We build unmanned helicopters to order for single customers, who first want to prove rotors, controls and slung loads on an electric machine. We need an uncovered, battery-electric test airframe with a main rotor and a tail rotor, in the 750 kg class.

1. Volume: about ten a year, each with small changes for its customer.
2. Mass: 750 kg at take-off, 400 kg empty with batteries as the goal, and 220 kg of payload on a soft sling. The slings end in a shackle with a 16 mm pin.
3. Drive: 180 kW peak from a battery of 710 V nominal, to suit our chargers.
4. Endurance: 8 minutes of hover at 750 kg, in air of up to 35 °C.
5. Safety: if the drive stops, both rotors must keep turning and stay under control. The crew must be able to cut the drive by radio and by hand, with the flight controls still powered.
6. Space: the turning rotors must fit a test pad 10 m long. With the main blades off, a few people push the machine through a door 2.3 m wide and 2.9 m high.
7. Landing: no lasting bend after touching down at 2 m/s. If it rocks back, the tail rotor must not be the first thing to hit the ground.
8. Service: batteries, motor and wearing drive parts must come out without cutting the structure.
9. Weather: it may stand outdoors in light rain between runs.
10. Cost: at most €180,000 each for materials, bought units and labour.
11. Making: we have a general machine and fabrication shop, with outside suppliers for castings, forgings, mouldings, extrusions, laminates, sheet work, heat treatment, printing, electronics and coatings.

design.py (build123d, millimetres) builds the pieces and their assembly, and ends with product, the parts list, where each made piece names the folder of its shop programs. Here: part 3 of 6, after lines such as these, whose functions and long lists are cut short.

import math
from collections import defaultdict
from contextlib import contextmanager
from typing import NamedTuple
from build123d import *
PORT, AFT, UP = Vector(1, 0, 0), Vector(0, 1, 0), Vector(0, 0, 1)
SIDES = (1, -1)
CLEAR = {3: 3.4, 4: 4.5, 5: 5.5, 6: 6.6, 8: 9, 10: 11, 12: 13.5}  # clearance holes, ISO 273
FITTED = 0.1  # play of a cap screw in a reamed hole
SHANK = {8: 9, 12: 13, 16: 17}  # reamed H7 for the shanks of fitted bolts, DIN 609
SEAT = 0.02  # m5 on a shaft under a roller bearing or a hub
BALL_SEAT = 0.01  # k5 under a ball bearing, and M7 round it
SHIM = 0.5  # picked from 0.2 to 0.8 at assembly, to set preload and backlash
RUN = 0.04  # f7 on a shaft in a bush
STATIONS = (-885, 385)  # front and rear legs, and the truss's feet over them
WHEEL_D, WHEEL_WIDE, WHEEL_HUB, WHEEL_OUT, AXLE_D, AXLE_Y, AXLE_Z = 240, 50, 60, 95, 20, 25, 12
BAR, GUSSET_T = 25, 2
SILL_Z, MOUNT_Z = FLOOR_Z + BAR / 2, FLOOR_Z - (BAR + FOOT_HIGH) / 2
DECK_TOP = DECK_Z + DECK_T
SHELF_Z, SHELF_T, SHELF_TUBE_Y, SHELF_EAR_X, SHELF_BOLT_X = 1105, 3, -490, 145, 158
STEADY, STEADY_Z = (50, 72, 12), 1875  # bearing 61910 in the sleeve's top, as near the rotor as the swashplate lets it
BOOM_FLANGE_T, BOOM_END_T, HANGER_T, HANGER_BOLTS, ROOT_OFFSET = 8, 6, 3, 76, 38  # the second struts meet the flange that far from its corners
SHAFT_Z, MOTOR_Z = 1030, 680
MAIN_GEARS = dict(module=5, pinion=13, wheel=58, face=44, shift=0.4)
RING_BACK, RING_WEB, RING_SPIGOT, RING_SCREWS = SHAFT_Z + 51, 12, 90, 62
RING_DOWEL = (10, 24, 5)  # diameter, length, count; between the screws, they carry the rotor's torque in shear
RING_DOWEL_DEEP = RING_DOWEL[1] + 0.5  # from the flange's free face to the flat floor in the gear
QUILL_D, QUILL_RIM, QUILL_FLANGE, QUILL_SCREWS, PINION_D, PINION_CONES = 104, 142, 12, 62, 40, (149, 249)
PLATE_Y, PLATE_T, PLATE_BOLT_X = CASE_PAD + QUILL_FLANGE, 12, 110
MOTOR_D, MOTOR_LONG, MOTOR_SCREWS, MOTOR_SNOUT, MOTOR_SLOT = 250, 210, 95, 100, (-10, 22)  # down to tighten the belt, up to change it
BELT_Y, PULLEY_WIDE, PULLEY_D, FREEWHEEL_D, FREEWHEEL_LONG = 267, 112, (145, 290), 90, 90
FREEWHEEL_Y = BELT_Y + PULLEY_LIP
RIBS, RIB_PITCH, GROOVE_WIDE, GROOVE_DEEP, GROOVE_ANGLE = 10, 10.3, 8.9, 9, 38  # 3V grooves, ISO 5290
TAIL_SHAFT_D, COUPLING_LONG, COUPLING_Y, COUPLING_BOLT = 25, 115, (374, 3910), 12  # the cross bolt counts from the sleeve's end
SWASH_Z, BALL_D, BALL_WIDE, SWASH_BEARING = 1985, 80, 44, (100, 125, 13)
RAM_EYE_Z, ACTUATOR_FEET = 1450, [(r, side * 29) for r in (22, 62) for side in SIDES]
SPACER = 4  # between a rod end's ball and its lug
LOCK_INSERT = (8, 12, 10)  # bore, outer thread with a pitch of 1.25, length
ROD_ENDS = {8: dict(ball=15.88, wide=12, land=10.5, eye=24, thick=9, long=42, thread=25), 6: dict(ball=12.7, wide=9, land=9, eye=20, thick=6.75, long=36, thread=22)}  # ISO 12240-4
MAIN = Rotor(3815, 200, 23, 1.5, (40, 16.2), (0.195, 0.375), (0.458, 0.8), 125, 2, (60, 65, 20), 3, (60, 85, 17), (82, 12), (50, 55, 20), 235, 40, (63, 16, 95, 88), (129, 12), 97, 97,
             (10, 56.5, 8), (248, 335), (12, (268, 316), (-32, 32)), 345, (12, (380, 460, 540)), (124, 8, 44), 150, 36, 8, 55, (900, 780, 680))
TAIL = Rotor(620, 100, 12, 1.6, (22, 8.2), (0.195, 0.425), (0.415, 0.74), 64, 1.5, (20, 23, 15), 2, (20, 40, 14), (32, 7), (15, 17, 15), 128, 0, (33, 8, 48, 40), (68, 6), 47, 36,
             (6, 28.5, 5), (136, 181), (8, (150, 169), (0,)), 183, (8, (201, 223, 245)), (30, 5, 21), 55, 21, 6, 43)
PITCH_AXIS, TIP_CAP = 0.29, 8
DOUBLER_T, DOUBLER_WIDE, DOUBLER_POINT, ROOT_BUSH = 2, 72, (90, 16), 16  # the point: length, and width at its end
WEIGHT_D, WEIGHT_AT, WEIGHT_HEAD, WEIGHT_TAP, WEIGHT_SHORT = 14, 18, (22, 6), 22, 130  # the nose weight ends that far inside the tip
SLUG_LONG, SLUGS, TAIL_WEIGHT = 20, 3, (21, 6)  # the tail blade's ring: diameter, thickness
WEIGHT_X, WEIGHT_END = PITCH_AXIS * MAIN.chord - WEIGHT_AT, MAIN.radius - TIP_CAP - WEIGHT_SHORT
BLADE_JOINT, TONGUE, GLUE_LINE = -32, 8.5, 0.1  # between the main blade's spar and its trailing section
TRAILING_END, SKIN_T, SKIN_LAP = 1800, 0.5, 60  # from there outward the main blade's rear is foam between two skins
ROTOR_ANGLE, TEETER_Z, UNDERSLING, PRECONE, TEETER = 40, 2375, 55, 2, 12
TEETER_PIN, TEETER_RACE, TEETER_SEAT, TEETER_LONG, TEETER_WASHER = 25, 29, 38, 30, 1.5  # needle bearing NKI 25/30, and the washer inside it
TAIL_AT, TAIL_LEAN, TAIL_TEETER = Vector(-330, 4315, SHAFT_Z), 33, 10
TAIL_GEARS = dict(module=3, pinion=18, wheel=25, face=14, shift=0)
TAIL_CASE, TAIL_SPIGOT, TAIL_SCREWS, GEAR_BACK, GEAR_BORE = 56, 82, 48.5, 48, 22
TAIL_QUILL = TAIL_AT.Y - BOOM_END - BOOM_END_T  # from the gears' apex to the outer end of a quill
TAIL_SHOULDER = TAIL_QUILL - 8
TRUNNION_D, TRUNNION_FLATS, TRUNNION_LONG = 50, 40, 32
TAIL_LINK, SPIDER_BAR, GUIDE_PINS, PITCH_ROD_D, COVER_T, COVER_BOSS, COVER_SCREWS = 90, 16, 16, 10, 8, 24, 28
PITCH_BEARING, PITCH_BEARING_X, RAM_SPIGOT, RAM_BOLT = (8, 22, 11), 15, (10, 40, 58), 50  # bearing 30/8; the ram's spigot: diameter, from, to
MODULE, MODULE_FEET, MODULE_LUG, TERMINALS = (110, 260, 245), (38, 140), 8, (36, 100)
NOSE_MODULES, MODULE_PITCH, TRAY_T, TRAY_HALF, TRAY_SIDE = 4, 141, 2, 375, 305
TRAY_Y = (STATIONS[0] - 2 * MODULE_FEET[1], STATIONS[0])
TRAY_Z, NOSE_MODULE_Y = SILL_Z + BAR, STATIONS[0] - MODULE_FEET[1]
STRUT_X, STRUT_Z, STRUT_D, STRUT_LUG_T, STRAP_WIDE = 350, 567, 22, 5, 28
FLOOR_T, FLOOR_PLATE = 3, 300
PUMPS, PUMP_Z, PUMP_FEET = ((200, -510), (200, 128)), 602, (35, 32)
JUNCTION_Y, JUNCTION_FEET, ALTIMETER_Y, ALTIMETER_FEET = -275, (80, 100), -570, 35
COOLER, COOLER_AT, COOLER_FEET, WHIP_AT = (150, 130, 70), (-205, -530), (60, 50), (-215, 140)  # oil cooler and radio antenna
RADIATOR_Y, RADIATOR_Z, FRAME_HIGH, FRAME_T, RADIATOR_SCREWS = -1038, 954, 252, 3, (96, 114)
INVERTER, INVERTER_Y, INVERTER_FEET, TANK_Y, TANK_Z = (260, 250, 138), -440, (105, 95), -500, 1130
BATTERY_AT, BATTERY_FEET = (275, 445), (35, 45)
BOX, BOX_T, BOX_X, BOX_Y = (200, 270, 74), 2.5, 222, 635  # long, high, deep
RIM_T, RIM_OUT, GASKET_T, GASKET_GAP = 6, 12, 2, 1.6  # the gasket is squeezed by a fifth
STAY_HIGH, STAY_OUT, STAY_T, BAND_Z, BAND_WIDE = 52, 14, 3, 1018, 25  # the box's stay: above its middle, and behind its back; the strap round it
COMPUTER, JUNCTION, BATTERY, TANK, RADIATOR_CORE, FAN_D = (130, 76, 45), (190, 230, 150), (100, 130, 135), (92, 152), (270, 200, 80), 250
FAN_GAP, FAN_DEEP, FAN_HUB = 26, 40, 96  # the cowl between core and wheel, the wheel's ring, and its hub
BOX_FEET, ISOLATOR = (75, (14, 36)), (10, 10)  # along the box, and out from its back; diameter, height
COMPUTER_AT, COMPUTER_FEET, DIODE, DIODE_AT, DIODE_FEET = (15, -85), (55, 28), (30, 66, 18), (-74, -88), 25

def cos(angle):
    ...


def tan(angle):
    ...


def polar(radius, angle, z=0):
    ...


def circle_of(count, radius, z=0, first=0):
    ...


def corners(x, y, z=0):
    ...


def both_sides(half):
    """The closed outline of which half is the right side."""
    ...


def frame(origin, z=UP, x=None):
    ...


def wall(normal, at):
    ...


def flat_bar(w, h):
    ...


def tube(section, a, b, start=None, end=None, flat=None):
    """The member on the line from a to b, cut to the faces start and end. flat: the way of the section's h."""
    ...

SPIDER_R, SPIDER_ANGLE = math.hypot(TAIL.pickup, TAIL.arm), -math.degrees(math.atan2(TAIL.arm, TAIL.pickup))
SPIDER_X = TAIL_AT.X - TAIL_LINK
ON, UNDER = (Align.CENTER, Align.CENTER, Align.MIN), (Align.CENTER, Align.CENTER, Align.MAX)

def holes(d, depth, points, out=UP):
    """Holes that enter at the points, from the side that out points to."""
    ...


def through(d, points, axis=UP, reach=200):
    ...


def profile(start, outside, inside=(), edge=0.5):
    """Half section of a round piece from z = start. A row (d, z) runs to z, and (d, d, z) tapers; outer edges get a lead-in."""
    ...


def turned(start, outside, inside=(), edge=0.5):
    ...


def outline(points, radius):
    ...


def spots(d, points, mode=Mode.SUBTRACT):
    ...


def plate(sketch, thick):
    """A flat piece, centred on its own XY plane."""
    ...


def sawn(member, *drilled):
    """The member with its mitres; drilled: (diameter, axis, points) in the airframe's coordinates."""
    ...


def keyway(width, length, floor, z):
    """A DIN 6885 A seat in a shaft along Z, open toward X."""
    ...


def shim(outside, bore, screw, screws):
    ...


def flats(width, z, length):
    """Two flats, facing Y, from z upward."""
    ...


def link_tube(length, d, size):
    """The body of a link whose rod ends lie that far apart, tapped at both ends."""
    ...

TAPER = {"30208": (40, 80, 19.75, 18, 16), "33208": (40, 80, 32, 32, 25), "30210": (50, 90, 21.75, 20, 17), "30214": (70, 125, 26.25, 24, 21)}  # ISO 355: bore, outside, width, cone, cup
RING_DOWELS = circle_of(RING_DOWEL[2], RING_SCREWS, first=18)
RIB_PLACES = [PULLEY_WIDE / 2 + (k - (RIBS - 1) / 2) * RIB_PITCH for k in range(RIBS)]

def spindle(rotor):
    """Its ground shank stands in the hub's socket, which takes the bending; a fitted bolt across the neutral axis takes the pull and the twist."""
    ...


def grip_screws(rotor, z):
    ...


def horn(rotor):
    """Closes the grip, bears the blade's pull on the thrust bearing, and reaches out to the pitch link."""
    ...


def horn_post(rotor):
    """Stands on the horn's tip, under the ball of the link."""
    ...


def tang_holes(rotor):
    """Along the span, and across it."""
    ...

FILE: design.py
def grip(rotor):
    face, room = rotor.seat + rotor.recess, rotor.reach - rotor.outer_bush[2] - 4
    with BuildPart() as piece:
        revolve(profile(rotor.seat + 0.2, [(rotor.barrel - RUN, face), (rotor.flange[0], face + rotor.flange[1]), (rotor.barrel, room + 6), (rotor.barrel, rotor.neck, rotor.reach), (rotor.neck, rotor.tang[1])],
                        [(rotor.thrust[1] + 0.4, room), (rotor.outer_bush[1], rotor.reach + 1), (0, rotor.tang[1])]), Axis.Z)
        flats(rotor.stack, rotor.tang[0], 200)
        holes(CLEAR[rotor.screws[2]], rotor.flange[1], grip_screws(rotor, face + rotor.flange[1]))
        through(SHANK[rotor.tang_bolts[0]], [(x, 0, s) for s, x in tang_holes(rotor)], AFT)
    return piece.part


def thrust_washer(rotor):
    return turned(rotor.hub, [(rotor.bush[0] + 18, rotor.hub + rotor.washer - 0.1)], [(rotor.bush[0] + 0.2, rotor.hub + rotor.washer - 0.1)], 0)

def strap(rotor):
    """x runs along the span."""
    (wide, thick, tip), (size, places) = rotor.strap, rotor.blade_bolts
    edge = [(rotor.tang[0] + 2, wide / 2), (places[0], wide / 2), (places[-1] + 2.2 * size, tip / 2)]
    with BuildPart() as piece:
        extrude(outline([(s, -half) for s, half in edge] + edge[::-1], tip / 4), thick / 2, both=True)
        through(SHANK[rotor.tang_bolts[0]], [(s, x, 0) for s, x in tang_holes(rotor)])
        through(SHANK[size], [(s, 0, 0) for s in places])
    return piece.part


def aerofoil_point(rotor, share):
    """Symmetric NACA four-digit section with a blunt trailing edge; X points to the leading edge."""
    half = 5 * 1.045 * rotor.thick * (0.2969 * math.sqrt(share) - 0.126 * share - 0.3516 * share**2 + 0.2843 * share**3 - 0.1015 * share**4)
    return (PITCH_AXIS - share) * rotor.chord, half + rotor.skin / 3 * share**4


WEDGE = ((aerofoil_point(MAIN, MAIN.lands[1])[0], MAIN.thick / 2), aerofoil_point(MAIN, 1))  # behind its lands the main blade is flat, for the skins


def wedge_point(x):
    (x0, y0), (x1, y1) = WEDGE
    return x, y0 + (y1 - y0) * (x - x0) / (x1 - x0)


def aerofoil(rotor):
    lands = [(aerofoil_point(rotor, share)[0], rotor.thick / 2) for share in rotor.lands]
    nose = [aerofoil_point(rotor, share) for share in (0.012, 0.035, 0.07, 0.13)] + lands[:1]
    rear = lands[1:] + [aerofoil_point(rotor, share) for share in (0.55, 0.7, 0.85, 1)]
    under = lambda points: [(x, -y) for x, y in points]
    with BuildSketch() as section:
        with BuildLine():
            ThreePointArc(under(nose)[0], aerofoil_point(rotor, 0), nose[0])
            for flip in (list, under):
                Polyline(*flip(lands + rear[-1:] if rotor is MAIN else lands))
                for run in [nose[:3], nose[2:]] + ([] if rotor is MAIN else [rear[:3], rear[2:]]):
                    ThreePointArc(*flip(run))
            Line(rear[-1], under(rear)[-1])
        make_face()
    return section.sketch


def rear_cell(rotor, front=()):
    skin = [aerofoil_point(rotor, share) for share in rotor.cell]
    top = [*front, *[(x, (wedge_point(x)[1] if rotor is MAIN else y) - rotor.skin - 0.1) for x, y in skin]]
    return outline(top + [(x, -y) for x, y in top[::-1]], 0.5 if front else 1)


def blade_section(rotor):
    with BuildSketch() as section:
        add(aerofoil(rotor))
        RectangleRounded(*rotor.spar, 1, mode=Mode.SUBTRACT)
        if rotor is MAIN:
            split(bisect_by=wall(PORT, BLADE_JOINT), keep=Keep.TOP)
            with Locations((BLADE_JOINT, 0)):
                RectangleRounded(2 * TONGUE, rotor.spar[1], 0.5, mode=Mode.SUBTRACT)
            spots(WEIGHT_D + 0.3, [(WEIGHT_X, 0)])
        else:
            add(rear_cell(rotor), mode=Mode.SUBTRACT)
    return section.sketch


def trailing_profile():
    """The rear of the main blade near its root, which stiffens it in the plane; its tongue is bonded into the spar."""
    tip, half = BLADE_JOINT + TONGUE - GLUE_LINE, MAIN.spar[1] / 2 - GLUE_LINE
    with BuildSketch() as section:
        add(aerofoil(MAIN))
        split(bisect_by=wall(PORT, BLADE_JOINT - GLUE_LINE), keep=Keep.BOTTOM)
        with Locations((BLADE_JOINT, 0)):
            RectangleRounded(2 * (TONGUE - GLUE_LINE), 2 * half, 0.8)
        add(rear_cell(MAIN, [(x, half - MAIN.skin) for x in (tip - MAIN.skin, aerofoil_point(MAIN, MAIN.cell[0])[0])]), mode=Mode.SUBTRACT)
    return section.sketch


def core_profile():
    top = [wedge_point(x) for x in (BLADE_JOINT - GLUE_LINE, WEDGE[1][0])]
    return outline(top + [(x, -y) for x, y in top[::-1]], 0)


BONDED_ROOT = ("Main blade", "Main root filler", "Long doubler", "Middle doubler", "Short doubler")  # drilled as one
MAIN_ROOT_SET, TAIL_ROOT_SET = ("Main grip", "Main strap", "Root bush"), ("Tail grip", "Tail strap", "Tail blade", "Tail root filler")  # each reamed in one jig


def root_hole(rotor):
    """For a bush in the main blade, and for the bolt itself in the tail blade."""
    return ROOT_BUSH if rotor.doublers else SHANK[rotor.blade_bolts[0]]


def blade(rotor):
    with BuildPart() as piece:
        extrude(Plane.XY.offset(rotor.root) * blade_section(rotor), rotor.radius - TIP_CAP - rotor.root, dir=UP)
        through(root_hole(rotor), [(0, 0, s) for s in rotor.blade_bolts[1]], AFT)
    return piece.part


def filler_bar(rotor):
    return tube(flat_bar(rotor.spar[0] - 2, int(rotor.spar[1])), (0, 0, rotor.root), (0, 0, rotor.blade_bolts[1][-1] + 3 * rotor.blade_bolts[0]), flat=AFT)


def filler(rotor):
    """Bonded undrilled into the spar's cell, so that the bolts clamp solid metal."""
    return sawn(filler_bar(rotor), (root_hole(rotor), AFT, [(0, 0, s) for s in rotor.blade_bolts[1]]))


def doubler(end):
    """x runs along the span. It lies on the blade's lands, and paste adhesive fills the wedges beside them; the stepped points lead the bending out past the bolts."""
    long, tip = DOUBLER_POINT
    edge = [(MAIN.root, DOUBLER_WIDE / 2), (end - long, DOUBLER_WIDE / 2), (end, tip / 2)]
    with BuildSketch() as shape:
        add(outline([(s, -half) for s, half in edge] + edge[::-1], 6))
        spots(ROOT_BUSH, [(s, 0) for s in MAIN.blade_bolts[1]])
    return plate(shape.sketch, DOUBLER_T)


def tip_cap(rotor):
    with BuildPart() as cap:
        extrude(aerofoil(rotor), TIP_CAP, dir=UP)
        with BuildSketch():
            RectangleRounded(rotor.spar[0] - 0.4, rotor.spar[1] - 0.4, 1.5)
        extrude(amount=-20)
        through(3, [(0, 0, 0), (BLADE_JOINT + TONGUE / 2 if rotor is MAIN else aerofoil_point(rotor, rotor.cell[1] - 0.05)[0], 0, 0)])  # the cells drain here
        if rotor is MAIN:
            through(WEIGHT_D + 0.6, [(WEIGHT_X, 0, 0)])  # for the balance weight
    return cap.part


def make_main_spindle():
    return spindle(MAIN)


def make_main_horn():
    return horn(MAIN)


def make_main_grip():
    return grip(MAIN)


def make_main_thrust_washer():
    return thrust_washer(MAIN)


def make_main_strap():
    return strap(MAIN)


def make_main_blade():
    return blade(MAIN)


def make_trailing_section():
    with BuildPart() as piece:
        extrude(Plane.XY.offset(MAIN.root) * trailing_profile(), TRAILING_END - MAIN.root, dir=UP)
    return piece.part


CORE_SPAN = (TRAILING_END + GLUE_LINE, MAIN.radius - TIP_CAP)
SKIN_WIDE, SKIN_SPAN = math.dist(*WEDGE), (TRAILING_END - SKIN_LAP, MAIN.radius - TIP_CAP)


def make_trailing_core():
    with BuildPart() as core:
        extrude(Plane.XY.offset(CORE_SPAN[0]) * core_profile(), CORE_SPAN[1] - CORE_SPAN[0], dir=UP)
    return core.part


def make_trailing_skin():
    """x runs along the span; it laps over the spar and the end of the trailing section."""
    with BuildSketch() as skin:
        with Locations((sum(SKIN_SPAN) / 2, 0)):
            RectangleRounded(SKIN_SPAN[1] - SKIN_SPAN[0], SKIN_WIDE, 2)
    return plate(skin.sketch, SKIN_T)


def make_main_root_filler():
    return filler(MAIN)


def make_long_doubler():
    return doubler(MAIN.doublers[0])


def make_middle_doubler():
    return doubler(MAIN.doublers[1])


def make_short_doubler():
    return doubler(MAIN.doublers[2])


def make_root_bush():
    """Pressed through the bonded root; it takes the bolt's fretting, and its grip eases the swing of stress at the hole."""
    half = MAIN.stack / 2 - 0.1
    return turned(-half, [(ROOT_BUSH + 0.05, half)], [(SHANK[MAIN.blade_bolts[0]], half)], 0.3)


def make_main_tip_cap():
    return tip_cap(MAIN)


def make_nose_weight():
    """Brings the blade's centre of mass to the quarter chord, against flutter. It hangs by its head on the spar's root; the glue only beds it."""
    head, high = WEIGHT_HEAD
    return turned(MAIN.root - high, [(head, MAIN.root), (WEIGHT_D, WEIGHT_END)], [(0, WEIGHT_END - WEIGHT_TAP), (6, WEIGHT_END)], 0)


def make_balance_weight():
    """From none to six are stacked on the nose weight through the tip cap, on a screw to suit, and the last is faced shorter: that trims the blades by 1.6 per cent."""
    return turned(WEIGHT_END, [(WEIGHT_D, WEIGHT_END + SLUG_LONG)], [(CLEAR[6], WEIGHT_END + SLUG_LONG)])


def make_tail_balance_weight():
    """Under the nut of the outer blade bolt; picked from 14 to 28 across, the two trim the blades by 2 per cent."""
    d, thick = TAIL_WEIGHT
    return turned(0, [(d, thick)], [(SHANK[TAIL.blade_bolts[0]] + 0.2, thick)], 0.3)


def make_horn_post():
    return horn_post(MAIN)


def make_tail_horn_post():
    return horn_post(TAIL)


def make_tail_spindle():
    return spindle(TAIL)


def make_tail_horn():
    return horn(TAIL)


def make_tail_grip():
    return grip(TAIL)


def make_tail_thrust_washer():
    return thrust_washer(TAIL)


def make_tail_strap():
    return strap(TAIL)


def make_tail_blade():
    return blade(TAIL)


def make_tail_root_filler():
    return filler(TAIL)


def make_tail_tip_cap():
    return tip_cap(TAIL)


# ---- Tail gearbox, packed with grease; along each shaft z counts from the gears' apex

TAIL_HOLES = circle_of(4, TAIL_SCREWS, first=45)
TAIL_BEARING, QUILL_CLIP, GEAR_BOSS = (25, 47, 12), (49.5, 1.75), (32, 6)  # 6005; circlip DIN 472: groove, thickness; behind each gear
PINION_FRONT, WHEEL_FRONT = 27, 21  # where each gear's nut bears


def make_tail_case():
    """Z is the rotor shaft, -Y the input shaft, X points down."""
    with BuildPart() as case:
        with BuildSketch():
            Circle(TAIL_CASE + 2)
            Rectangle(2 * TAIL_CASE + 4, TAIL_CASE, align=(Align.CENTER, Align.MAX))
            split(bisect_by=Plane.XZ.offset(TAIL_CASE), keep=Keep.BOTTOM)
        extrude(amount=TAIL_CASE, both=True)
        through(TAIL_SPIGOT, [(0, 0, 0)])
        holes(TAIL_SPIGOT, TAIL_CASE - 2, [(0, -TAIL_CASE, 0)], -AFT)
        for side in SIDES:
            holes(6, 14, [p + UP * side * TAIL_CASE for p in TAIL_HOLES], UP * side)
        holes(6, 14, [(p.X, -TAIL_CASE, p.Y) for p in TAIL_HOLES], -AFT)
        holes(16, 20, [(-TAIL_CASE - 2, -10, 0)], -PORT)
    return case.part


def make_tail_quill():
    """The bearing at the gear is held between a shoulder and a circlip; the outer one floats in a G7 seat, with room both ways."""
    (_, outside, wide), (groove, clip) = TAIL_BEARING, QUILL_CLIP
    seats = [(outside - BALL_SEAT, GEAR_BACK + wide), (42, TAIL_SHOULDER - wide - 1), (outside + 0.02, TAIL_QUILL)]
    with BuildPart() as quill:
        revolve(profile(GEAR_BACK - 5.5, [(TAIL_SPIGOT - RUN, TAIL_CASE + SHIM), (112, TAIL_CASE + 8), (56, TAIL_QUILL - 8), (112, TAIL_QUILL)], seats, 0.3), Axis.Z)
        holes(groove, clip + 0.1, [UP * GEAR_BACK])
        holes(CLEAR[6], 8, [p + UP * (TAIL_CASE + 8) for p in TAIL_HOLES])
        holes(8.4, 8, [p + UP * TAIL_QUILL for p in TAIL_HOLES])
    return quill.part


def make_tail_shim():
    return shim(112, TAIL_SPIGOT, 6, TAIL_HOLES)


def make_tail_cover():
    with BuildPart() as cover:
        revolve(profile(TAIL_CASE - 5, [(TAIL_SPIGOT - RUN, TAIL_CASE), (110, TAIL_CASE + COVER_T), (68, TAIL_CASE + COVER_BOSS)], [(38, TAIL_CASE + COVER_BOSS)]), Axis.Z)
        through(CLEAR[6], TAIL_HOLES)
        holes(5, 13, circle_of(4, COVER_SCREWS, TAIL_CASE + COVER_BOSS))
    return cover.part


def gear_end(front):
    """Rows of a tail shaft from the nut's thread M20 x 1 to the shoulder behind the outer bearing."""
    return [(20, front - 1), (18.5, front + 1), (GEAR_BORE - 0.02, GEAR_BACK + 0.5), (25 + BALL_SEAT, TAIL_SHOULDER)]


def gear_key(front):
    """Length and middle of a tail gear's key."""
    return 16, (front + GEAR_BACK) / 2


COUPLING_KEY = (8, 25)  # width, length
INPUT_END = TAIL_AT.Y - COUPLING_Y[1] - COUPLING_LONG + 33


def make_tail_input_shaft():
    with BuildPart() as shaft:
        revolve(profile(WHEEL_FRONT - 6, gear_end(WHEEL_FRONT) + [(32, INPUT_END - 33), (TAIL_SHAFT_D + SEAT, INPUT_END)]), Axis.Z)
        keyway(6, gear_key(WHEEL_FRONT)[0], GEAR_BORE / 2 - 3.5, gear_key(WHEEL_FRONT)[1])
        keyway(*COUPLING_KEY, TAIL_SHAFT_D / 2 - 4, INPUT_END - 16.5)
    return shaft.part


def make_tail_rotor_shaft():
    hub = -TAIL_AT.X
    end = hub + TRUNNION_LONG / 2
    with BuildPart() as shaft:
        revolve(profile(PINION_FRONT - 6, gear_end(PINION_FRONT) + [(32, end - TRUNNION_LONG), (TRUNNION_D, end)], [(PITCH_ROD_D + 1, end - 10), (PITCH_ROD_D + 2, end)], 0.3), Axis.Z)
        keyway(6, gear_key(PINION_FRONT)[0], GEAR_BORE / 2 - 3.5, gear_key(PINION_FRONT)[1])
        flats(TRUNNION_FLATS, end - TRUNNION_LONG, TRUNNION_LONG)
        through(8, [(0, 0, hub)], AFT)
        holes(5.98, 12, circle_of(2, GUIDE_PINS, end, -SPIDER_ANGLE))
        with Locations(*circle_of(2, GUIDE_PINS, end - 12, -SPIDER_ANGLE)):
            Cone(0, 2.9, 1.75, align=UNDER, mode=Mode.SUBTRACT)
    return shaft.part


def make_bearing_spacer():
    start, end = GEAR_BACK + TAIL_BEARING[2], TAIL_SHOULDER - TAIL_BEARING[2]
    return turned(start, [(30, end)], [(25.4, end)])


PITCH_NUT = PITCH_BEARING_X + PITCH_BEARING[2]


def make_pitch_rod():
    """z runs to port; one end stands in the spider, the other in the pitch bearing, each under a nylon-insert nut."""
    spider = SPIDER_X - SPIDER_BAR / 2
    return turned(spider - 11, [(8, spider + 4), (6.2, spider + 6.5), (8, spider + SPIDER_BAR), (PITCH_ROD_D - RUN, PITCH_BEARING_X), (8, PITCH_NUT - 2.5), (6.2, PITCH_NUT), (8, PITCH_NUT + 11.5)], edge=0.3)


def make_bearing_cup():
    """Holds the pitch bearing by a circlip DIN 472; a cross bolt pins its neck to the actuator's ram."""
    z, (d, start, end), outside = PITCH_BEARING_X, RAM_SPIGOT, PITCH_BEARING[1]
    with BuildPart() as cup:
        revolve(profile(z - 4, [(27, start + 3), (16, end)], [(outside, z - 1.1), (outside + 1, z), (outside, PITCH_NUT), (18, start), (d, end)], 0.3), Axis.Z)
        through(5 + FITTED, [(0, 0, RAM_BOLT)], PORT)
    return cup.part


def make_spider():
    half = SPIDER_R - SPACER - ROD_ENDS[6]["wide"] / 2
    with BuildPart() as spider:
        Box(2 * half, SPIDER_BAR, SPIDER_BAR)
        through(8.05, [(0, 0, 0)])
        through(6.1, circle_of(2, GUIDE_PINS))
        for side in SIDES:
            holes(6, 15, [(side * half, 0, 0)], PORT * side)
    return spider.part


def make_tail_link():
    return link_tube(TAIL_LINK, 10, 6)


# ---- Standard parts

CAP_HEADS = {3: (5.5, 2.5), 4: (7, 3), 5: (8.5, 4), 6: (10, 5), 8: (13, 6), 10: (16, 8), 12: (18, 10), 16: (24, 14)}  # ISO 4762: head, key
NUTS = {5: (8, 4.7, 6.2), 6: (10, 5.2, 7), 8: (13, 6.8, 9.2), 10: (16, 8.4, 11.4), 12: (18, 10.8, 14.4), 16: (24, 14.8, 19.6)}  # ISO 7040: flats, hexagon, height
THIN_NUTS = {6: (10, 3), 8: (13, 4), 12: (18, 6), 16: (19, 2.8), 20: (26, 6), 36: (50, 10)}  # flats, height
WASHERS = {6: (6.4, 12, 1.6), 8: (8.4, 16, 1.6), 10: (10.5, 20, 2), 12: (13, 24, 2.5), 16: (17, 30, 3)}  # ISO 7089
WIDE_WASHER = (6.4, 18, 1.6)  # ISO 7093
FITTED_BOLTS = {(8, 35): 14.5, (8, 40): 14.5, (8, 55): 16.5, (12, 70): 22.5, (12, 85): 22.5, (12, 105): 22.5, (16, 115): 27}  # DIN 609: length of the thread, by size and length
HEX_HEADS = {8: (13, 5.3), 12: (18, 7.5), 16: (24, 10)}  # flats, height
FINE_NUTS = {8: (13, 4), 10: (16, 5), 12: (17, 4)}  # pitch 1: flats, height
SHOULDER_SCREWS = {6: (40, 5, 9.5, 10, 4.5), 10: (10, 8, 13, 16, 7)}  # ISO 7379: shoulder, thread and its length, head and its height
BALL_BEARINGS = {"30-8": PITCH_BEARING, "6005": TAIL_BEARING, "61910": STEADY, "61820": SWASH_BEARING}
THRUST_BEARINGS = {"81112": MAIN.thrust, "81204": TAIL.thrust}
THRUST_ROLLERS = {"81112": (7.5, 21), "81204": (6, 11)}  # diameter, count
ROLLERS = {"30208": (9.4, 17, 13.856, 11.992, -131.03, 144.39), "33208": (9.4, 17, 13.856, 11.992, -126.2, 144.39),
           "30210": (9.4, 20, 15.996, 14.12, -127.99, 143.47), "30214": (12.9, 20, 15.996, 14.144, -179.92, 199.5)}  # diameter, count, angles of cup and roller, apex, and from there to the roller
PITCHES = {3: 0.5, 4: 0.7, 5: 0.8, 6: 1, 8: 1.25, 10: 1.5, 12: 1.75, 16: 2}


def hexagon(flats, z, high, mode=Mode.ADD):
    with BuildPart(mode=Mode.PRIVATE) as prism:
        with BuildSketch(Plane.XY.offset(z)):
            RegularPolygon(flats / 2, 6, major_radius=False)
        extrude(amount=high)
    add(prism.part, mode=mode)


def block(size, at=(0, 0, 0), radius=0, mode=Mode.ADD):
    """A box that stands on the point, with its upright edges rounded."""
    with BuildPart(mode=Mode.PRIVATE) as body:
        with BuildSketch(Plane(Vector(at))):
            RectangleRounded(*size[:2], radius) if radius else Rectangle(*size[:2])
        extrude(amount=size[2])
    add(body.part, mode=mode)


def stubs(d, high, points, out=UP):
    with Locations(*[frame(p, out) for p in points]):
        Cylinder(d / 2, high, align=ON)


def make_screw(size, length):
    head, key = CAP_HEADS[size]
    with BuildPart() as screw:
        revolve(profile(-length, [(size, 0), (head, size)], edge=0), Axis.Z)
        hexagon(key, size / 2, size, Mode.SUBTRACT)
    return screw.part


def make_fitted_bolt(size, length):
    with BuildPart() as bolt:
        revolve(profile(-length, [(size, FITTED_BOLTS[size, length] - length), (SHANK[size] - 0.02, 0)], edge=0), Axis.Z)
        hexagon(HEX_HEADS[size][0], 0, HEX_HEADS[size][1])
    return bolt.part


def make_jack_screw():
    with BuildPart() as screw:
        revolve(profile(-80, [(10, 12, -79), (12, 0)], edge=0), Axis.Z)
        hexagon(18, 0, 7.5)
    return screw.part


def make_o_ring(bore, cord):
    with BuildPart() as ring:
        Torus((bore + cord) / 2, cord / 2)
    return ring.part


def make_set_screw(size, length):
    with BuildPart() as screw:
        revolve(profile(-length, [(size - 2, size, 1 - length), (size, 0)], edge=0), Axis.Z)
        hexagon(size / 2, -size / 3, size, Mode.SUBTRACT)
    return screw.part


def make_shoulder_screw(d):
    shoulder, size, long, head, high = SHOULDER_SCREWS[d]
    with BuildPart() as screw:
        revolve(profile(-long, [(size, -2.4), (0.78 * size, 0), (d - 0.02, shoulder), (head, shoulder + high)], edge=0), Axis.Z)
        hexagon(d / 2, shoulder + 0.45 * high, high, Mode.SUBTRACT)
    return screw.part


def make_nut(size):
    flats, metal, high = NUTS[size]
    with BuildPart() as nut:
        hexagon(flats, 0, metal)
        Cylinder(0.47 * flats, high, align=ON)
        through(size, [(0, 0, 0)])
    return nut.part


def make_weld_nut_m10():
    with BuildPart() as nut:
        hexagon(17, 0, 8)
        through(10, [(0, 0, 0)])
    return nut.part


def make_thin_nut(size, table=THIN_NUTS):
    with BuildPart() as nut:
        hexagon(table[size][0], 0, table[size][1])
        through(size, [(0, 0, 0)])
    return nut.part


def make_sleeve(bore, outside, long):
    """A washer, or a wrapped bush."""
    return turned(0, [(outside, long)], [(bore, long)], 0)


def make_flanged_bush(bore, outside, long, flange):
    lip = (outside - bore) / 2
    return turned(lip - long, [(outside, 0), (flange, lip)], [(bore, lip)], 0)


def make_dowel(d, long):
    return turned(0, [(d, long)], edge=d / 10)


def make_key(wide, high, long):
    with BuildPart() as key:
        with BuildSketch():
            SlotOverall(long, wide)
        extrude(amount=high)
        chamfer(key.edges().filter_by(Plane.XY), 0.3)
    return key.part


def make_circlip(groove, thick, inward, wide=2.4):
    """DIN 471 on a shaft, or DIN 472 in a bore."""
    step = -1 if inward else 1
    with BuildPart() as clip:
        with BuildSketch():
            Circle(groove / 2 + (0 if inward else wide))
            spots(groove - (2 * wide if inward else 0), [(0, 0)])
            lugs = [(side * 3.9, 0.8 - groove / 2 - step * (wide - 0.1)) for side in SIDES]
            spots(3.2, lugs, Mode.ADD)
            spots(1.6, lugs)
            Rectangle(4, groove, align=(Align.CENTER, Align.MAX), mode=Mode.SUBTRACT)
            Circle(groove / 2, mode=Mode.INTERSECT if inward else Mode.SUBTRACT)
        extrude(amount=thick)
    return clip.part


def make_lock_insert():
    """Its keys are."""
    bore, outside, long = LOCK_INSERT
    return turned(-long, [(outside, 0)], [(bore, 0)], 0)


def make_plug():
    with BuildPart() as plug:
        revolve(profile(-12, [(16, 0), (21, 3)]), Axis.Z)
        hexagon(8, -4.5, 8, Mode.SUBTRACT)
    return plug.part


def make_hose_nipple():
    with BuildPart() as nipple:
        revolve(profile(-9, [(16, 0), (20, 2), (13, 30)], [(8, 30)]), Axis.Z)
        hexagon(20, 2, 7)
        through(8, [(0, 0, 0)])
    return nipple.part


def make_small_nipple():
    """It seals in its taper thread."""
    with BuildPart() as nipple:
        revolve(profile(-7, [(10, 2), (8, 26)], edge=0), Axis.Z)
        hexagon(12, 2, 5)
        through(5, [(0, 0, 0)])
    return nipple.part


def make_seal(bore, outside, wide):
    with BuildPart() as seal:
        revolve(profile(0, [(outside, wide)], [(bore, 2), (bore + 2, wide)], 0), Axis.Z)
        revolve(profile(0, [(outside - 4, wide - 2)], [(bore + 6, wide - 2)], 0), Axis.Z, mode=Mode.SUBTRACT)
    return seal.part


def make_ring(code, inner):
    """A ring of a sealed ball bearing; the outer one comes with the balls, which run in the inner one's track."""
    bore, outside, wide = BALL_BEARINGS[code]
    between, track = (bore + share * (outside - bore) for share in (0.32, 0.2))
    if inner:
        return turned(0, [(between, 0.3 * wide), (track, 0.7 * wide), (between, wide)], [(bore, wide)], 0)
    return turned(0, [(outside, wide)], [(between + 0.1, 0.3 * wide + 0.05), (track + 0.1, 0.7 * wide - 0.05), (between + 0.1, wide)], 0)


def make_needle_ring():
    """The outer ring with its needles."""
    return turned(0, [(TEETER_SEAT, TEETER_LONG)], [(32, 2.5), (TEETER_RACE + 0.06, TEETER_LONG - 2.5), (32, TEETER_LONG)], 0.3)


def make_taper_cup(code):
    _, outside, _, _, wide = TAPER[code]
    _, _, angle, _, apex, _ = ROLLERS[code]
    return turned(0, [(outside, wide)], [(*[0.08 + 2 * (z - apex) * tan(angle) for z in (0, wide)], wide)])


def make_taper_cone(code):
    """The inner ring with its rollers and their cage."""
    bore, outside, wide, cone, _ = TAPER[code]
    roller, count, angle, lean, apex, reach = ROLLERS[code]
    low, high, long = wide - 0.87 * cone, wide - 0.19 * cone, 0.68 * cone
    race = [0.1 + 2 * (z - apex) * tan(2 * lean - angle) for z in (low, high)]
    cage = [(bore + outside) / 2 + 0.4 * roller + side * 0.82 * cone * tan(lean) for side in (-1, 1)]
    start, end = ((low + high) / 2 + side * 0.41 * cone for side in (-1, 1))
    with BuildPart() as ring:
        revolve(profile(start, [(*cage, end)], [(*[d - 0.24 * roller for d in cage], end)], 0), Axis.Z)
        with Locations(*[Rot(0, 0, 360 * k / count) * Pos(0, 0, apex) * Rot(0, lean, 0) * Pos(0, 0, reach) for k in range(count)]):
            Cone((reach - long / 2) * tan(angle - lean), (reach + long / 2) * tan(angle - lean), long)
        revolve(profile(wide - cone, [(race[0] + 0.24 * roller, low), (*race, high), (race[1] + 0.7 * roller, wide)], [(bore, wide)], 0), Axis.Z)
    return ring.part


def make_housing_washer(code):
    bore, outside, high = THRUST_BEARINGS[code]
    return make_sleeve(bore + 2, outside, (high - THRUST_ROLLERS[code][0]) / 2)


def make_shaft_washer(code):
    bore, outside, high = THRUST_BEARINGS[code]
    return make_sleeve(bore, outside - 0.2, (high - THRUST_ROLLERS[code][0]) / 2)


def make_caged_rollers(code):
    (bore, outside, _), (roller, count) = THRUST_BEARINGS[code], THRUST_ROLLERS[code]
    with BuildPart() as rollers:
        revolve(profile(-roller / 3, [(outside - 0.6, roller / 3)], [(bore + 0.2, roller / 3)], 0), Axis.Z)
        with PolarLocations((bore + outside) / 4, count):
            Cylinder(roller / 2 - 0.02, roller, rotation=(0, 90, 0))
    return rollers.part


def make_rod_end(size, heavy=None):
    """The ball's bore lies along Y, and the stud points down; a heavy stud tapers into the eye."""
    end = ROD_ENDS[size]
    stud = heavy or size
    with BuildPart() as body:
        Cylinder(end["eye"] / 2, end["thick"], rotation=(90, 0, 0))
        chamfer(body.edges().filter_by(GeomType.CIRCLE), 1)
        revolve(profile(-end["long"], [(stud, end["thread"] - end["long"]), (stud, 1.1 * size, -end["eye"] / 2 + 1.5)], edge=0), Axis.Z)
        for side in SIDES:
            holes(end["ball"] + 2, 0.5, [(0, side * end["thick"] / 2, 0)], AFT * side)
        Sphere(end["ball"] / 2 + 0.03, mode=Mode.SUBTRACT)
    return body.part


def make_rod_end_ball(size):
    with BuildPart() as ball:
        Sphere(ROD_ENDS[size]["ball"] / 2)
        Box(2 * size + 4, ROD_ENDS[size]["wide"], 2 * size + 4, mode=Mode.INTERSECT)
        through(size, [(0, 0, 0)], AFT)
    return ball.part


# ---- Bought units: wheels and drive

RIM_D = 168


def make_wheel_rim():
    half = WHEEL_WIDE / 2 - 3
    side = [(AXLE_D / 2, WHEEL_HUB / 2), (17, WHEEL_HUB / 2), (19, 16), (30, 12), (40, 3), (62, 3), (72, half - 4), (RIM_D / 2, half)]
    with BuildPart() as rim:
        with BuildSketch(Plane.XZ):
            add(outline(side + [(r, -z) for r, z in side[::-1]], 0))
        revolve(axis=Axis.Z)
        through(10, circle_of(6, 51))
    return rim.part


def make_tyre():
    with BuildPart() as tyre:
        with BuildSketch(Plane.XZ) as section:
            with Locations(((WHEEL_D + RIM_D) / 4, 0)):
                Rectangle((WHEEL_D - RIM_D) / 2, WHEEL_WIDE)
            fillet(section.vertices().group_by(Axis.X)[-1], 11)
            fillet(section.vertices().group_by(Axis.X)[0], 3)
            with Locations(*[(WHEEL_D / 2, side * 7) for side in SIDES]):
                Rectangle(4, 2.5, mode=Mode.SUBTRACT)
        revolve(axis=Axis.Z)
    return tyre.part


def bevel_gear(gears, which, first, front, back, hub):
    """Straight bevel teeth, spherical involute of 20 degrees; the apex is the origin, and a gap of the wheel or a tooth of the pinion lies at the angle first."""
    module, teeth, mate = gears["module"], gears[which], gears["pinion"] + gears["wheel"] - gears[which]
    shift, backlash = gears["shift"] * (1 if which == "pinion" else -1), 0.12
    pitch, cone = math.atan2(teeth, mate), module * math.hypot(teeth, mate) / 2
    base, toe = math.asin(math.sin(pitch) * cos(20)), 1 - gears["face"] / cone
    tip, root = pitch + math.atan(module * (1 + shift) / cone), pitch - math.atan(module * (1.25 - shift) / cone)
    roll = lambda g: math.acos(math.cos(g) / math.cos(base)) / math.sin(base) - math.acos(math.tan(base) / math.tan(g)) if g > base else 0
    gap = lambda g: (math.pi / 2 - 2 * shift * tan(20) + backlash / module) / teeth - roll(pitch) + roll(g)
    back_cone = lambda g, share: (share * cone * math.sin(g) / math.cos(g - pitch), share * cone * math.cos(g) / math.cos(g - pitch))
    heel, nose = back_cone(root - 0.02, 1), back_cone(root - 0.02, toe)
    generator = Vector(math.sin(pitch), 0, math.cos(pitch))

    def section(share):
        rays = [[Vector(math.sin(g) * math.cos(gap(g)), side * math.sin(g) * math.sin(gap(g)), math.cos(g)) for g in (root + (tip + 0.004 - root) * k / 6 for k in range(7))] for side in SIDES]
        left, right = ([ray * (share * cone / ray.dot(generator)) for ray in flank] for flank in rays)
        crown = (left[-1] + right[-1]) / 2 + AFT.cross(generator) * (share * module)
        return Wire([Edge.make_spline(left), *Wire.make_polygon([left[-1], crown, right[-1]], close=False).edges(), Edge.make_spline(right[::-1]), Edge.make_line(right[0], left[0])])

    with BuildPart() as gear:
        with BuildSketch(Plane.XZ):
            add(outline([(0, front), (nose[0] - 1, front), nose, back_cone(tip, toe), back_cone(tip, 1), heel, (min(hub / 2, heel[0]), back), (0, back)], 0))
        revolve(axis=Axis.Z)
        space = Solid.make_loft([section(0.9 * toe), section(1.06)], ruled=True)
        add([Rot(0, 0, first + 360 / teeth * (k + (which == "pinion") / 2)) * space for k in range(teeth)], mode=Mode.SUBTRACT)
    return gear.part


PINION_NUT = FREEWHEEL_Y + FREEWHEEL_LONG
RING_R = MAIN_GEARS["module"] * (MAIN_GEARS["wheel"] / 2 + (1 - MAIN_GEARS["shift"]) * MAIN_GEARS["pinion"] / math.hypot(MAIN_GEARS["pinion"], MAIN_GEARS["wheel"]))  # over the teeth
PULLEY_KEY = (12, 8, 80)


def make_ring_gear():
    """Its web is left soft, and is reamed for the dowels together with the output shaft; their holes are blind, so none can drop into the teeth."""
    back = RING_BACK - SHAFT_Z
    with BuildPart() as ring:
        add(bevel_gear(MAIN_GEARS, "wheel", 90 - ROTOR_ANGLE, back - RING_WEB, back, 260))
        through(RING_SPIGOT, [(0, 0, 0)])
        through(10, circle_of(10, RING_SCREWS))
        holes(RING_DOWEL[0] - BALL_SEAT, RING_DOWEL_DEEP - 14, [p + UP * back for p in RING_DOWELS])
    return ring.part


def make_main_pinion():
    """With its stem: bearing seats, a keyed seat for the freewheel, a thread M36 x 1.5 and a keyed stub for the coupling."""
    stub = COUPLING_Y[0] + 33
    with BuildPart() as pinion:
        add(bevel_gear(MAIN_GEARS, "pinion", 0, 103.5, PINION_CONES[0], 50))
        revolve(profile(PINION_CONES[0] - 1, [(PINION_D + SEAT, PINION_CONES[1]), (PINION_D, PINION_NUT - 1), (36, PINION_NUT + 12), (30, COUPLING_Y[0]), (TAIL_SHAFT_D + SEAT, stub)], edge=0), Axis.Z)
        keyway(PULLEY_KEY[0], PULLEY_KEY[2], PINION_D / 2 - 5, FREEWHEEL_Y + FREEWHEEL_LONG / 2)
        keyway(*COUPLING_KEY, TAIL_SHAFT_D / 2 - 4, stub - 16.5)
    return pinion.part


def keyed_bore(d, wide, deep, z, long):
    """A hub's bore with its keyway toward X, DIN 6885."""
    holes(d, long, [(0, 0, z + long)])
    with Locations((0, 0, z)):
        Box(d / 2 + deep, wide, long, align=(Align.MIN, Align.CENTER, Align.MIN), mode=Mode.SUBTRACT)


def tail_gear(which, first, front):
    with BuildPart() as gear:
        add(bevel_gear(TAIL_GEARS, which, first, front, GEAR_BACK - GEAR_BOSS[1], 36 if which == "pinion" else 50))
        stubs(*GEAR_BOSS, [(0, 0, GEAR_BACK - GEAR_BOSS[1])])
        keyed_bore(GEAR_BORE, 6, 2.8, 0, GEAR_BACK)
    return gear.part


def make_tail_wheel():
    return tail_gear("wheel", 0, WHEEL_FRONT)


def make_tail_pinion():
    return tail_gear("pinion", TAIL_LEAN - 90, PINION_FRONT)


def make_freewheel_hub():
    with BuildPart() as hub:
        revolve(profile(0, [(62, FREEWHEEL_LONG)]), Axis.Z)
        keyed_bore(PINION_D, PULLEY_KEY[0], 3.3, 0, FREEWHEEL_LONG)
    return hub.part


def make_freewheel_ring():
    with BuildPart() as ring:
        revolve(profile(0, [(FREEWHEEL_D, FREEWHEEL_LONG)], [(62.1, FREEWHEEL_LONG)]), Axis.Z)
        keyway(PULLEY_KEY[0], PULLEY_KEY[2], FREEWHEEL_D / 2 - 5, FREEWHEEL_LONG / 2)
    return ring.part


def make_belt():
    """Round the rotor pulley at the origin and the motor pulley at -Y."""
    (small, large), apart = (d / 2 for d in PULLEY_D), SHAFT_Z - MOTOR_Z
    lean, deep = math.degrees(math.asin((large - small) / apart)), GROOVE_DEEP - 1.5
    top, floor = GROOVE_WIDE / 2, GROOVE_WIDE / 2 - deep * tan(GROOVE_ANGLE / 2)
    ribs = [p for z in RIB_PLACES for p in ((0.4, z - top), (0, z - top), (-deep, z - floor), (-deep, z + floor), (0, z + top), (0.4, z + top))]
    section = lambda radius: Plane.XZ * outline([(radius + r, z) for r, z in [*ribs, (3, ribs[-1][1]), (3, ribs[0][1])]], 0)
    with BuildPart() as belt:
        revolve(Rot(0, 0, -lean) * section(large), Axis.Z, 180 + 2 * lean)
        revolve(Pos(0, -apart) * Rot(0, 0, 180 + lean) * section(small), Axis((0, -apart, 0), UP), 180 - 2 * lean)
        for angle, side in ((-lean, -1), (180 + lean, 1)):
            extrude(Rot(0, 0, angle) * section(large), apart * cos(lean), dir=polar(1, angle + side * 90))
    return belt.part


CLAMP_SCREW = Vector(19, 7, COUPLING_LONG - COUPLING_BOLT)


def make_coupling():
    """A keyed hub, two packs of steel discs, and a splined socket, whose teeth are simplified; the spacer between the packs drops out to pass the belt."""
    with BuildPart() as coupling:
        revolve(profile(0, [(46, 24), (64, 33), (58, 36), (64, 44), (58, 47), (64, 56), (38, 76)], [(20, 40), (30, 76)]), Axis.Z)
        keyed_bore(TAIL_SHAFT_D, COUPLING_KEY[0], 3.3, 0, 33)
    return coupling.part


def make_coupling_sleeve():
    """Slides 6 either way in the coupling, which takes up the weldments' lengths and the shaft's growth; its slit hub has a cross bolt."""
    with BuildPart() as sleeve:
        revolve(profile(46, [(29.9, COUPLING_LONG - 33), (36, COUPLING_LONG - 24), (54, COUPLING_LONG)], [(20, COUPLING_LONG - 33), (TAIL_SHAFT_D, COUPLING_LONG)]), Axis.Z)
        block((30, 2, 24), (20, 0, COUPLING_LONG - 24), mode=Mode.SUBTRACT)
        holes(11, 20, [CLAMP_SCREW + AFT * 20], AFT)
        holes(CLEAR[6], CLAMP_SCREW.Y, [CLAMP_SCREW], AFT)
        holes(6, 30, [CLAMP_SCREW], AFT)
        through(8 + FITTED, [(0, 0, CLAMP_SCREW.Z)], AFT)
    return sleeve.part


HANGER_FOOT, HANGER_SCREWS = 8, [(out, out * 18.5 + UP * 22.5) for out in (PORT, AFT)]


def make_hanger_housing():
    with BuildPart() as housing:
        with BuildSketch():
            Circle(27)
            add(outline(both_sides([(14, -23), (HANGER_BOLTS / 2 + 10, -8), (HANGER_BOLTS / 2 + 10, 8), (14, 23)]), 6))
            spots(CLEAR[8], [(side * HANGER_BOLTS / 2, 0) for side in SIDES])
        extrude(amount=HANGER_FOOT)
        Cylinder(27, 17, align=ON)
        through(34.1, [(0, 0, 0)])
    return housing.part


def make_hanger_ring():
    with BuildPart() as ring:
        revolve(profile(2, [(34, 17.5), (37, 27)], [(TAIL_SHAFT_D + 0.1, 27)]), Axis.Z)
        for out, mouth in HANGER_SCREWS:
            holes(6, 8, [mouth], out)
    return ring.part

def make_motor_stator():
    """The mounting face is z = 0; the power box lies toward Y, and the water ports point toward -Z."""
    with BuildPart() as motor:
        revolve(profile(-MOTOR_LONG, [(130, 16 - MOTOR_LONG), (MOTOR_D - 30, MOTOR_D, 34 - MOTOR_LONG), (MOTOR_D, 50 - MOTOR_LONG), (MOTOR_D - 8, -34), (MOTOR_D, 0), (MOTOR_SNOUT, 40)],
                        [(0, 40 - MOTOR_LONG), (150.6, -30), (50.1, 40)], 1.5), Axis.Z)
        block((130, 50, 80), (0, MOTOR_D / 2 + 8, 40 - MOTOR_LONG), 8)
        stubs(30, 22, [(40 * k, MOTOR_D / 2 + 16, 40 - MOTOR_LONG) for k in (-1, 0, 1)], -UP)
        stubs(16, 40, [(side * 85, -30, 30 - MOTOR_LONG) for side in SIDES], -UP)
        stubs(15, 14, [(0, 0, -MOTOR_LONG)], -UP)
        holes(10, 20, circle_of(4, MOTOR_SCREWS, first=45))
    return motor.part


def make_motor_rotor():
    seat = BELT_Y - PLATE_Y
    with BuildPart() as rotor:
        revolve(profile(40.2 - MOTOR_LONG, [(150, -30.2), (50, seat), (PINION_D, seat + PULLEY_WIDE - 1)]), Axis.Z)
        keyway(PULLEY_KEY[0], PULLEY_KEY[2], PINION_D / 2 - 5, seat + PULLEY_WIDE / 2)
        holes(12, 28, [(0, 0, seat + PULLEY_WIDE - 1)])
    return rotor.part


ACTUATOR_FOOT, ACTUATOR_PLUG, CLEVIS = 8, Vector(48, 0, 152), 26


def make_actuator_case():
    """The ram stands on the origin; motor and plug lie toward X."""
    with BuildPart() as case:
        block((60, 74, ACTUATOR_FOOT), (42, 0, 0), 6)
        block((92, 42, 48), (26, 0, 0), 14)
        stubs(36, 170, [(0, 0, 0)])
        stubs(40, 140, [(ACTUATOR_PLUG.X, 0, 0)])
        stubs(15, ACTUATOR_PLUG.Z, [(ACTUATOR_PLUG.X, 0, 0)])
        holes(16.1, 105, [(0, 0, 170)])
        through(CLEAR[6], ACTUATOR_FEET)
    return case.part


def make_actuator_ram():
    eye = RAM_EYE_Z - DECK_TOP
    with BuildPart() as ram:
        stubs(16, eye - 110, [(0, 0, 85)])
        block((20, CLEVIS, 36), (0, 0, eye - 26), 3)
        block((22, ROD_ENDS[8]["wide"], 30), (0, 0, eye - 15), mode=Mode.SUBTRACT)
        through(8.1, [(0, 0, eye)], AFT)
    return ram.part


def make_tail_actuator_case():
    face = TAIL_CASE + COVER_BOSS
    with BuildPart() as case:
        revolve(profile(face, [(66, face + 6), (46, face + 125), (15, face + 137)], [(14.1, face + 65), (0, face + 137)]), Axis.Z)
        through(CLEAR[5], circle_of(4, COVER_SCREWS))
    return case.part


def make_tail_actuator_ram():
    d, start, end = RAM_SPIGOT
    with BuildPart() as ram:
        revolve(profile(start, [(d - 0.02, end), (14, TAIL_CASE + COVER_BOSS + 40)]), Axis.Z)
        through(5 + FITTED, [(0, 0, RAM_BOLT)], PORT)
    return ram.part


def make_sight_glass():
    with BuildPart() as glass:
        revolve(profile(-9, [(16, 0), (21, 2)]), Axis.Z)
        hexagon(21, 2, 6)
        holes(13, 2, [(0, 0, 8)])
    return glass.part


def make_breather():
    return turned(-10, [(16, 0), (21, 6), (12, 18), (26, 32)], edge=1)


PICKUP_THREAD, PICKUP_LONG = 45, 60


def make_speed_pickup():
    """From its face; it is screwed in to its gap, and locked by a nut."""
    with BuildPart() as pickup:
        revolve(profile(0, [(12, PICKUP_THREAD), (10, PICKUP_LONG)]), Axis.Z)
        flats(8, PICKUP_THREAD + 2, 8)
    return pickup.part


COOLER_OIL = [Vector(x, -35, COOLER[2] + 75) for x in (-58, -35, -12, 16)]  # to the upper bearing, the quill and the mesh; from the sump
COOLER_WATER, COOLER_PLUG = [Vector(x, 42, COOLER[2] + 28) for x in (-50, 50)], Vector(52, -35, COOLER[2] + 75)


def make_oil_cooler():
    """A stack of plates, with the gear pump and the filter on top."""
    wide, _, high = COOLER
    with BuildPart() as cooler:
        block(COOLER, radius=14)
        stubs(56, wide - 10, [(5 - wide / 2, -35, high + 26)], PORT)
        stubs(48, 62, [(0, 30, high)])
        for d, ports in ((13, COOLER_OIL), (19, COOLER_WATER), (15, [COOLER_PLUG])):
            stubs(d, 40, ports, -UP)
        holes(6, 11, corners(*COOLER_FEET), -UP)
    return cooler.part


# ---- Bought units: supply, cooling and avionics

def make_battery_module():
    """Its two touch-proof terminals stand on the lid at the rear, plus toward X."""
    wide, long, high = MODULE
    with BuildPart() as module:
        block(MODULE, radius=6)
        for z in (0.26, 0.52, 0.78):
            block((wide + 2, long + 2, 1.5), (0, 0, z * high), mode=Mode.SUBTRACT)
        block((wide - 2, long - 2, high), radius=5)
        for side in SIDES:
            block((22, 2 * MODULE_FEET[1] + 20, MODULE_LUG), (side * MODULE_FEET[0], 0, 0), 5)
        through(CLEAR[6], corners(*MODULE_FEET))
        stubs(26, 16, [(side * TERMINALS[0], TERMINALS[1], high) for side in SIDES])
        stubs(12, 10, [(side * TERMINALS[0], -TERMINALS[1], high) for side in SIDES])  # sense lead and vent
    return module.part


STRAP_T, MODULE_TOP = 1.5, TRAY_Z + TRAY_T + MODULE[2]
STRAP_LINE = [(NOSE_MODULE_Y - MODULE[1] / 2, MODULE_TOP), (TRAY_Y[0] - BAR / 2, TRAY_Z + TRAY_T), (TRAY_Y[0] - BAR / 2, SILL_Z), (STATIONS[0] - 20, SILL_Z - BAR),
              (STATIONS[0] + 20, SILL_Z - BAR), (STATIONS[0] + 20, SILL_Z), (NOSE_MODULE_Y + MODULE[1] / 2, MODULE_TOP)]


def make_lashing_strap():
    with BuildSketch() as loop:
        add(outline(STRAP_LINE, 0))
        offset(amount=STRAP_T)
        add(outline(STRAP_LINE, 0), mode=Mode.SUBTRACT)
    return plate(loop.sketch, STRAP_WIDE)


def make_rack_strap():
    """Round the battery and the avionics box."""
    (x, y), (wide, long) = BATTERY_AT, (size / 2 + 1 for size in BATTERY[:2])
    rim, cover, rear = BOX_X + BOX[2], BOX_X + BOX[2] + RIM_T + GASKET_GAP + BOX_T, BOX_Y + BOX[0] / 2
    line = [(x - wide, y - long), (x + wide, y - long), (x + wide, y + long), (cover, rear + RIM_OUT), (rim, rear + RIM_OUT), (BOX_X, rear), (BOX_X, rear - BOX[0])]
    with BuildSketch() as loop:
        add(outline(line, 0))
        offset(amount=STRAP_T)
        add(outline(line, 0), mode=Mode.SUBTRACT)
    return plate(loop.sketch, BAND_WIDE)


def make_buckle():
    """Lies on the strap's top, with its lever over the front edge."""
    with BuildPart() as buckle:
        block((STRAP_WIDE + 6, 54, 22), (0, 27, 0), 3)
        block((STRAP_WIDE, 70, 22), (0, 24, 3), mode=Mode.SUBTRACT)
        stubs(14, STRAP_WIDE, [(-STRAP_WIDE / 2, y, 12) for y in (9, 44)], PORT)
        block((STRAP_WIDE, 22, 8), (0, -3, 14), 3)
        block((STRAP_WIDE, 8, 40), (0, -13, -18), 3)
    return buckle.part


RADIATOR_PORTS = [Vector(side * (RADIATOR_CORE[0] / 2 + 14), side * 36, RADIATOR_CORE[2] - 10) for side in SIDES]
RADIATOR_BLEED = Vector(RADIATOR_PORTS[1].X, 52, RADIATOR_CORE[2] - 10)  # a 3 mm orifice, over the inlet
FAN_SCREWS, FAN_BACK = corners(126, 92), FAN_GAP + FAN_DEEP
FAN_PLUGS = [Vector(side * 24, FAN_HUB / 2 + 12, FAN_BACK + 14) for side in SIDES]  # commands; supply


def make_radiator():
    """z runs aft from the front face of its frame."""
    wide, high, deep = RADIATOR_CORE
    with BuildPart() as radiator:
        with BuildSketch(Plane.XY.offset(-10)):
            add(outline(both_sides([(wide / 2, -high / 2), (wide / 2 + 30, 38 - high / 2), (wide / 2 + 30, high / 2 - 38), (wide / 2, high / 2)]), 5))
        extrude(amount=deep)
        with Locations(*[(0, high / 15 * k, -10) for k in range(-6, 7)]):
            Box(wide - 20, 7, deep, align=ON, mode=Mode.SUBTRACT)  # air passes between the flat tubes
        for side in SIDES:
            block((24, 2 * RADIATOR_SCREWS[1] + 20, 4), (side * RADIATOR_SCREWS[0], 0, FRAME_T), 5)
        through(CLEAR[6], corners(*RADIATOR_SCREWS))
        stubs(19, 28, RADIATOR_PORTS)
        stubs(12, 28, [RADIATOR_BLEED])
        holes(5, 12, [p + UP * (deep - 10) for p in FAN_SCREWS])
    return radiator.part


def make_fan_frame():
    """Its cowl covers the whole core."""
    wide, high, _ = RADIATOR_CORE
    with BuildPart() as shroud:
        block((wide, FAN_D + 12, FAN_GAP), radius=10)
        block((wide - 4, FAN_D + 8, FAN_GAP - 4), (0, 0, 2), 8, Mode.SUBTRACT)
        block((wide - 24, high - 14, 2), radius=8, mode=Mode.SUBTRACT)
        stubs(15, FAN_GAP, FAN_SCREWS)
        stubs(FAN_D + 10, FAN_DEEP + 4, [(0, 0, FAN_GAP)])
        holes(FAN_D + 4, FAN_DEEP + 2, [(0, 0, FAN_BACK)])
        for p in corners(FAN_D / 4 + 9, FAN_D / 4 + 9, FAN_BACK):
            block((FAN_D / 2 + 10, FAN_D / 2 + 10, 4), p, mode=Mode.SUBTRACT)
        for d in range(FAN_HUB + 18, FAN_D, 20):
            revolve(profile(FAN_BACK, [(d + 4, FAN_BACK + 4)], [(d, FAN_BACK + 4)], 0), Axis.Z)  # finger guard
        stubs(FAN_HUB, 32, [(0, 0, FAN_BACK - 6)])
        stubs(12, FAN_DEEP, [(0, 0, FAN_GAP)])
        stubs(14, 30, FAN_PLUGS, -AFT)
        through(CLEAR[5], FAN_SCREWS)
    return shroud.part


def make_fan_wheel():
    top = FAN_BACK - 6.2
    with BuildPart() as fan:
        with Locations(*[Rot(0, 0, 360 * k / 9) * Pos(FAN_D / 2 - 43, 0, (FAN_GAP + top) / 2) * Rot(32, 0, 0) for k in range(9)]):
            Box(82, 52, 2.5)
        revolve(profile(FAN_GAP, [(FAN_HUB, top)], [(12.1, top)]), Axis.Z)
    return fan.part


PUMP_HEAD, PUMP_FOOT = (140, 55, 100), PUMP_Z - SILL_Z - FLOOR_T  # head: diameter, from, to


def make_coolant_pump():
    """Stands on the origin, with the perforated guard of its head toward X. Its inlet has a branch for the header tank, which the rear pump has capped."""
    d, start, end = PUMP_HEAD
    with BuildPart() as pump:
        add(Pos(0, 0, PUMP_FOOT) * Rot(0, 90, 0) * turned(-62, [(96, start), (d, end - 16), (d, d - 34, end)], edge=2))
        block((2 * PUMP_FEET[0] + 20, 2 * PUMP_FEET[1] + 20, 12), radius=8)
        block((70, 44, PUMP_FOOT), radius=8)
        holes(13, 8, [(end, p.X, PUMP_FOOT + p.Y) for p in [Vector(), *circle_of(6, 20), *circle_of(12, 40)]], PORT)
        stubs(19, 95, [(start + 14, 0, PUMP_FOOT)])
        stubs(19, 75, [(20, 0, PUMP_FOOT)])
        stubs(16, 75, [(-4, 0, PUMP_FOOT)])
        stubs(15, 60, [(-30, 0, PUMP_FOOT)])
        holes(6, 11, corners(*PUMP_FEET), -UP)
    return pump.part


TANK_SCREWS = [Vector(INVERTER[0] / 2, TANK_Y + side * (TANK[0] / 2 + 9), TANK_Z + 70) for side in SIDES]
TANK_BLEED = TANK[1] - 42
INVERTER_POWER = [Vector(40 * k, -INVERTER[1] / 2, 34) for k in (-2, -1, 0, 1, 2)]  # two from the battery, three to the motor


def make_inverter():
    wide, long, high = INVERTER
    with BuildPart() as inverter:
        block(INVERTER, radius=12)
        block((wide + 2, long + 2, 2), (0, 0, high - 22), mode=Mode.SUBTRACT)
        block((wide - 3, long - 3, high), radius=11)
        fillet(inverter.edges().group_by(Axis.Z)[-1], 6)
        stubs(30, 22, INVERTER_POWER, -AFT)
        stubs(19, 16, [(0, long / 2, 24)], AFT)
        stubs(19, 25, [(20, -long / 2, 88)], -AFT)
        stubs(15, 14, [(-wide / 2, y, 90) for y in (40, 80)], -PORT)
        holes(6, 12, corners(*INVERTER_FEET), -UP)
        holes(6, 12, [p - Vector(0, INVERTER_Y, SHELF_Z + SHELF_T) for p in TANK_SCREWS], PORT)
    return inverter.part


def make_header_tank():
    """Off the main flow: the bleed line comes in under its air cushion, and its foot feeds the pumps' suction."""
    d, high = TANK
    with BuildPart() as tank:
        revolve(profile(0, [(d, high - 8), (d, d - 24, high), (36, high + 8), (48, high + 22)], edge=3), Axis.Z)
        block((6, d + 36, 60), (-d / 2 - 3, 0, 40))
        block((20, 40, 60), (-d / 2 + 6, 0, 40))
        through(CLEAR[6], [(0, p.Y - TANK_Y, p.Z - TANK_Z) for p in TANK_SCREWS], PORT)
        stubs(19, d / 2 + 14, [(0, 0, 20)], AFT)
        stubs(16, d / 2 + 14, [(0, 0, TANK_BLEED)], PORT)
    return tank.part


JUNCTION_POWER = [Vector(45 * k - 67.5, -80, JUNCTION[2]) for k in range(4)]  # two from the modules, two to the inverter
JUNCTION_MIDDLE, FAN_OUTLET = [Vector(side * 22.5, -35, JUNCTION[2]) for side in SIDES], Vector(0, 20, JUNCTION[2])  # from the middle of the pack to the service plug
SERVICE_Y, CHARGE_Y = 38, -38  # in its floor, over a window in the floor plate


def make_junction_box():
    with BuildPart() as junction:
        block(JUNCTION, radius=12)
        fillet(junction.edges().group_by(Axis.Z)[-1], 5)
        stubs(30, 22, JUNCTION_POWER + JUNCTION_MIDDLE)
        stubs(18, 14, [*[(x, 70, JUNCTION[2]) for x in (-50, 0, 50)], FAN_OUTLET])
        holes(6, 12, corners(*JUNCTION_FEET), -UP)
        block((70, 36, 30), (0, SERVICE_Y, 0), 6, Mode.SUBTRACT)
        holes(44, 28, [(0, CHARGE_Y, 0)], -UP)  # charge socket
        stubs(12, 22, [(side * 10, CHARGE_Y, 28) for side in SIDES], -UP)
    return junction.part


def make_service_plug():
    """It holds the fuse that lies between the fourth module and the fifth. Pulled by its handle, it opens the contactors' coil circuit, then splits the pack into two halves of 356 V."""
    with BuildPart() as plug:
        block((69.8, 35.8, 30), (0, SERVICE_Y, 0), 6)
        block((84, 44, 36), (0, SERVICE_Y, -36), 8)
        block((60, 50, 18), (0, SERVICE_Y, -28), mode=Mode.SUBTRACT)
    return plug.part


def make_battery_case():
    with BuildPart() as battery:
        block((*BATTERY[:2], BATTERY[2] - 16), radius=5)
        holes(5, 10, corners(*BATTERY_FEET), -UP)
    return battery.part


def make_battery_lid():
    with BuildPart() as lid:
        block((BATTERY[0] + 2, BATTERY[1] + 2, 16), (0, 0, BATTERY[2] - 16), 6)
        stubs(14, 10, [(25, side * 45, BATTERY[2]) for side in SIDES])
    return lid.part


COMPUTER_PORTS = (-44, -22, 0, 22, 44)  # pickup, supply and CAN, arming relay, radio, satellite receiver


def make_flight_computer():
    with BuildPart() as computer:
        block(COMPUTER, radius=5)
        stubs(12, 8, [(x, COMPUTER[1] / 2, COMPUTER[2] - 10) for x in COMPUTER_PORTS], AFT)
        holes(4, 9, corners(*COMPUTER_FEET), -UP)
    return computer.part


def make_isolator():
    d, high = ISOLATOR
    return turned(0, [(d, high), (4, high + 6)], [(4, 4.5), (0, high + 6)], 0)


def make_socket():
    return turned(-15, [(16, 0), (20, 4)], [(0, -5), (12, 4)], 0)


def make_power_socket():
    return turned(-15, [(20, 0), (26, 4)], [(0, -5), (17, 4)], 0)
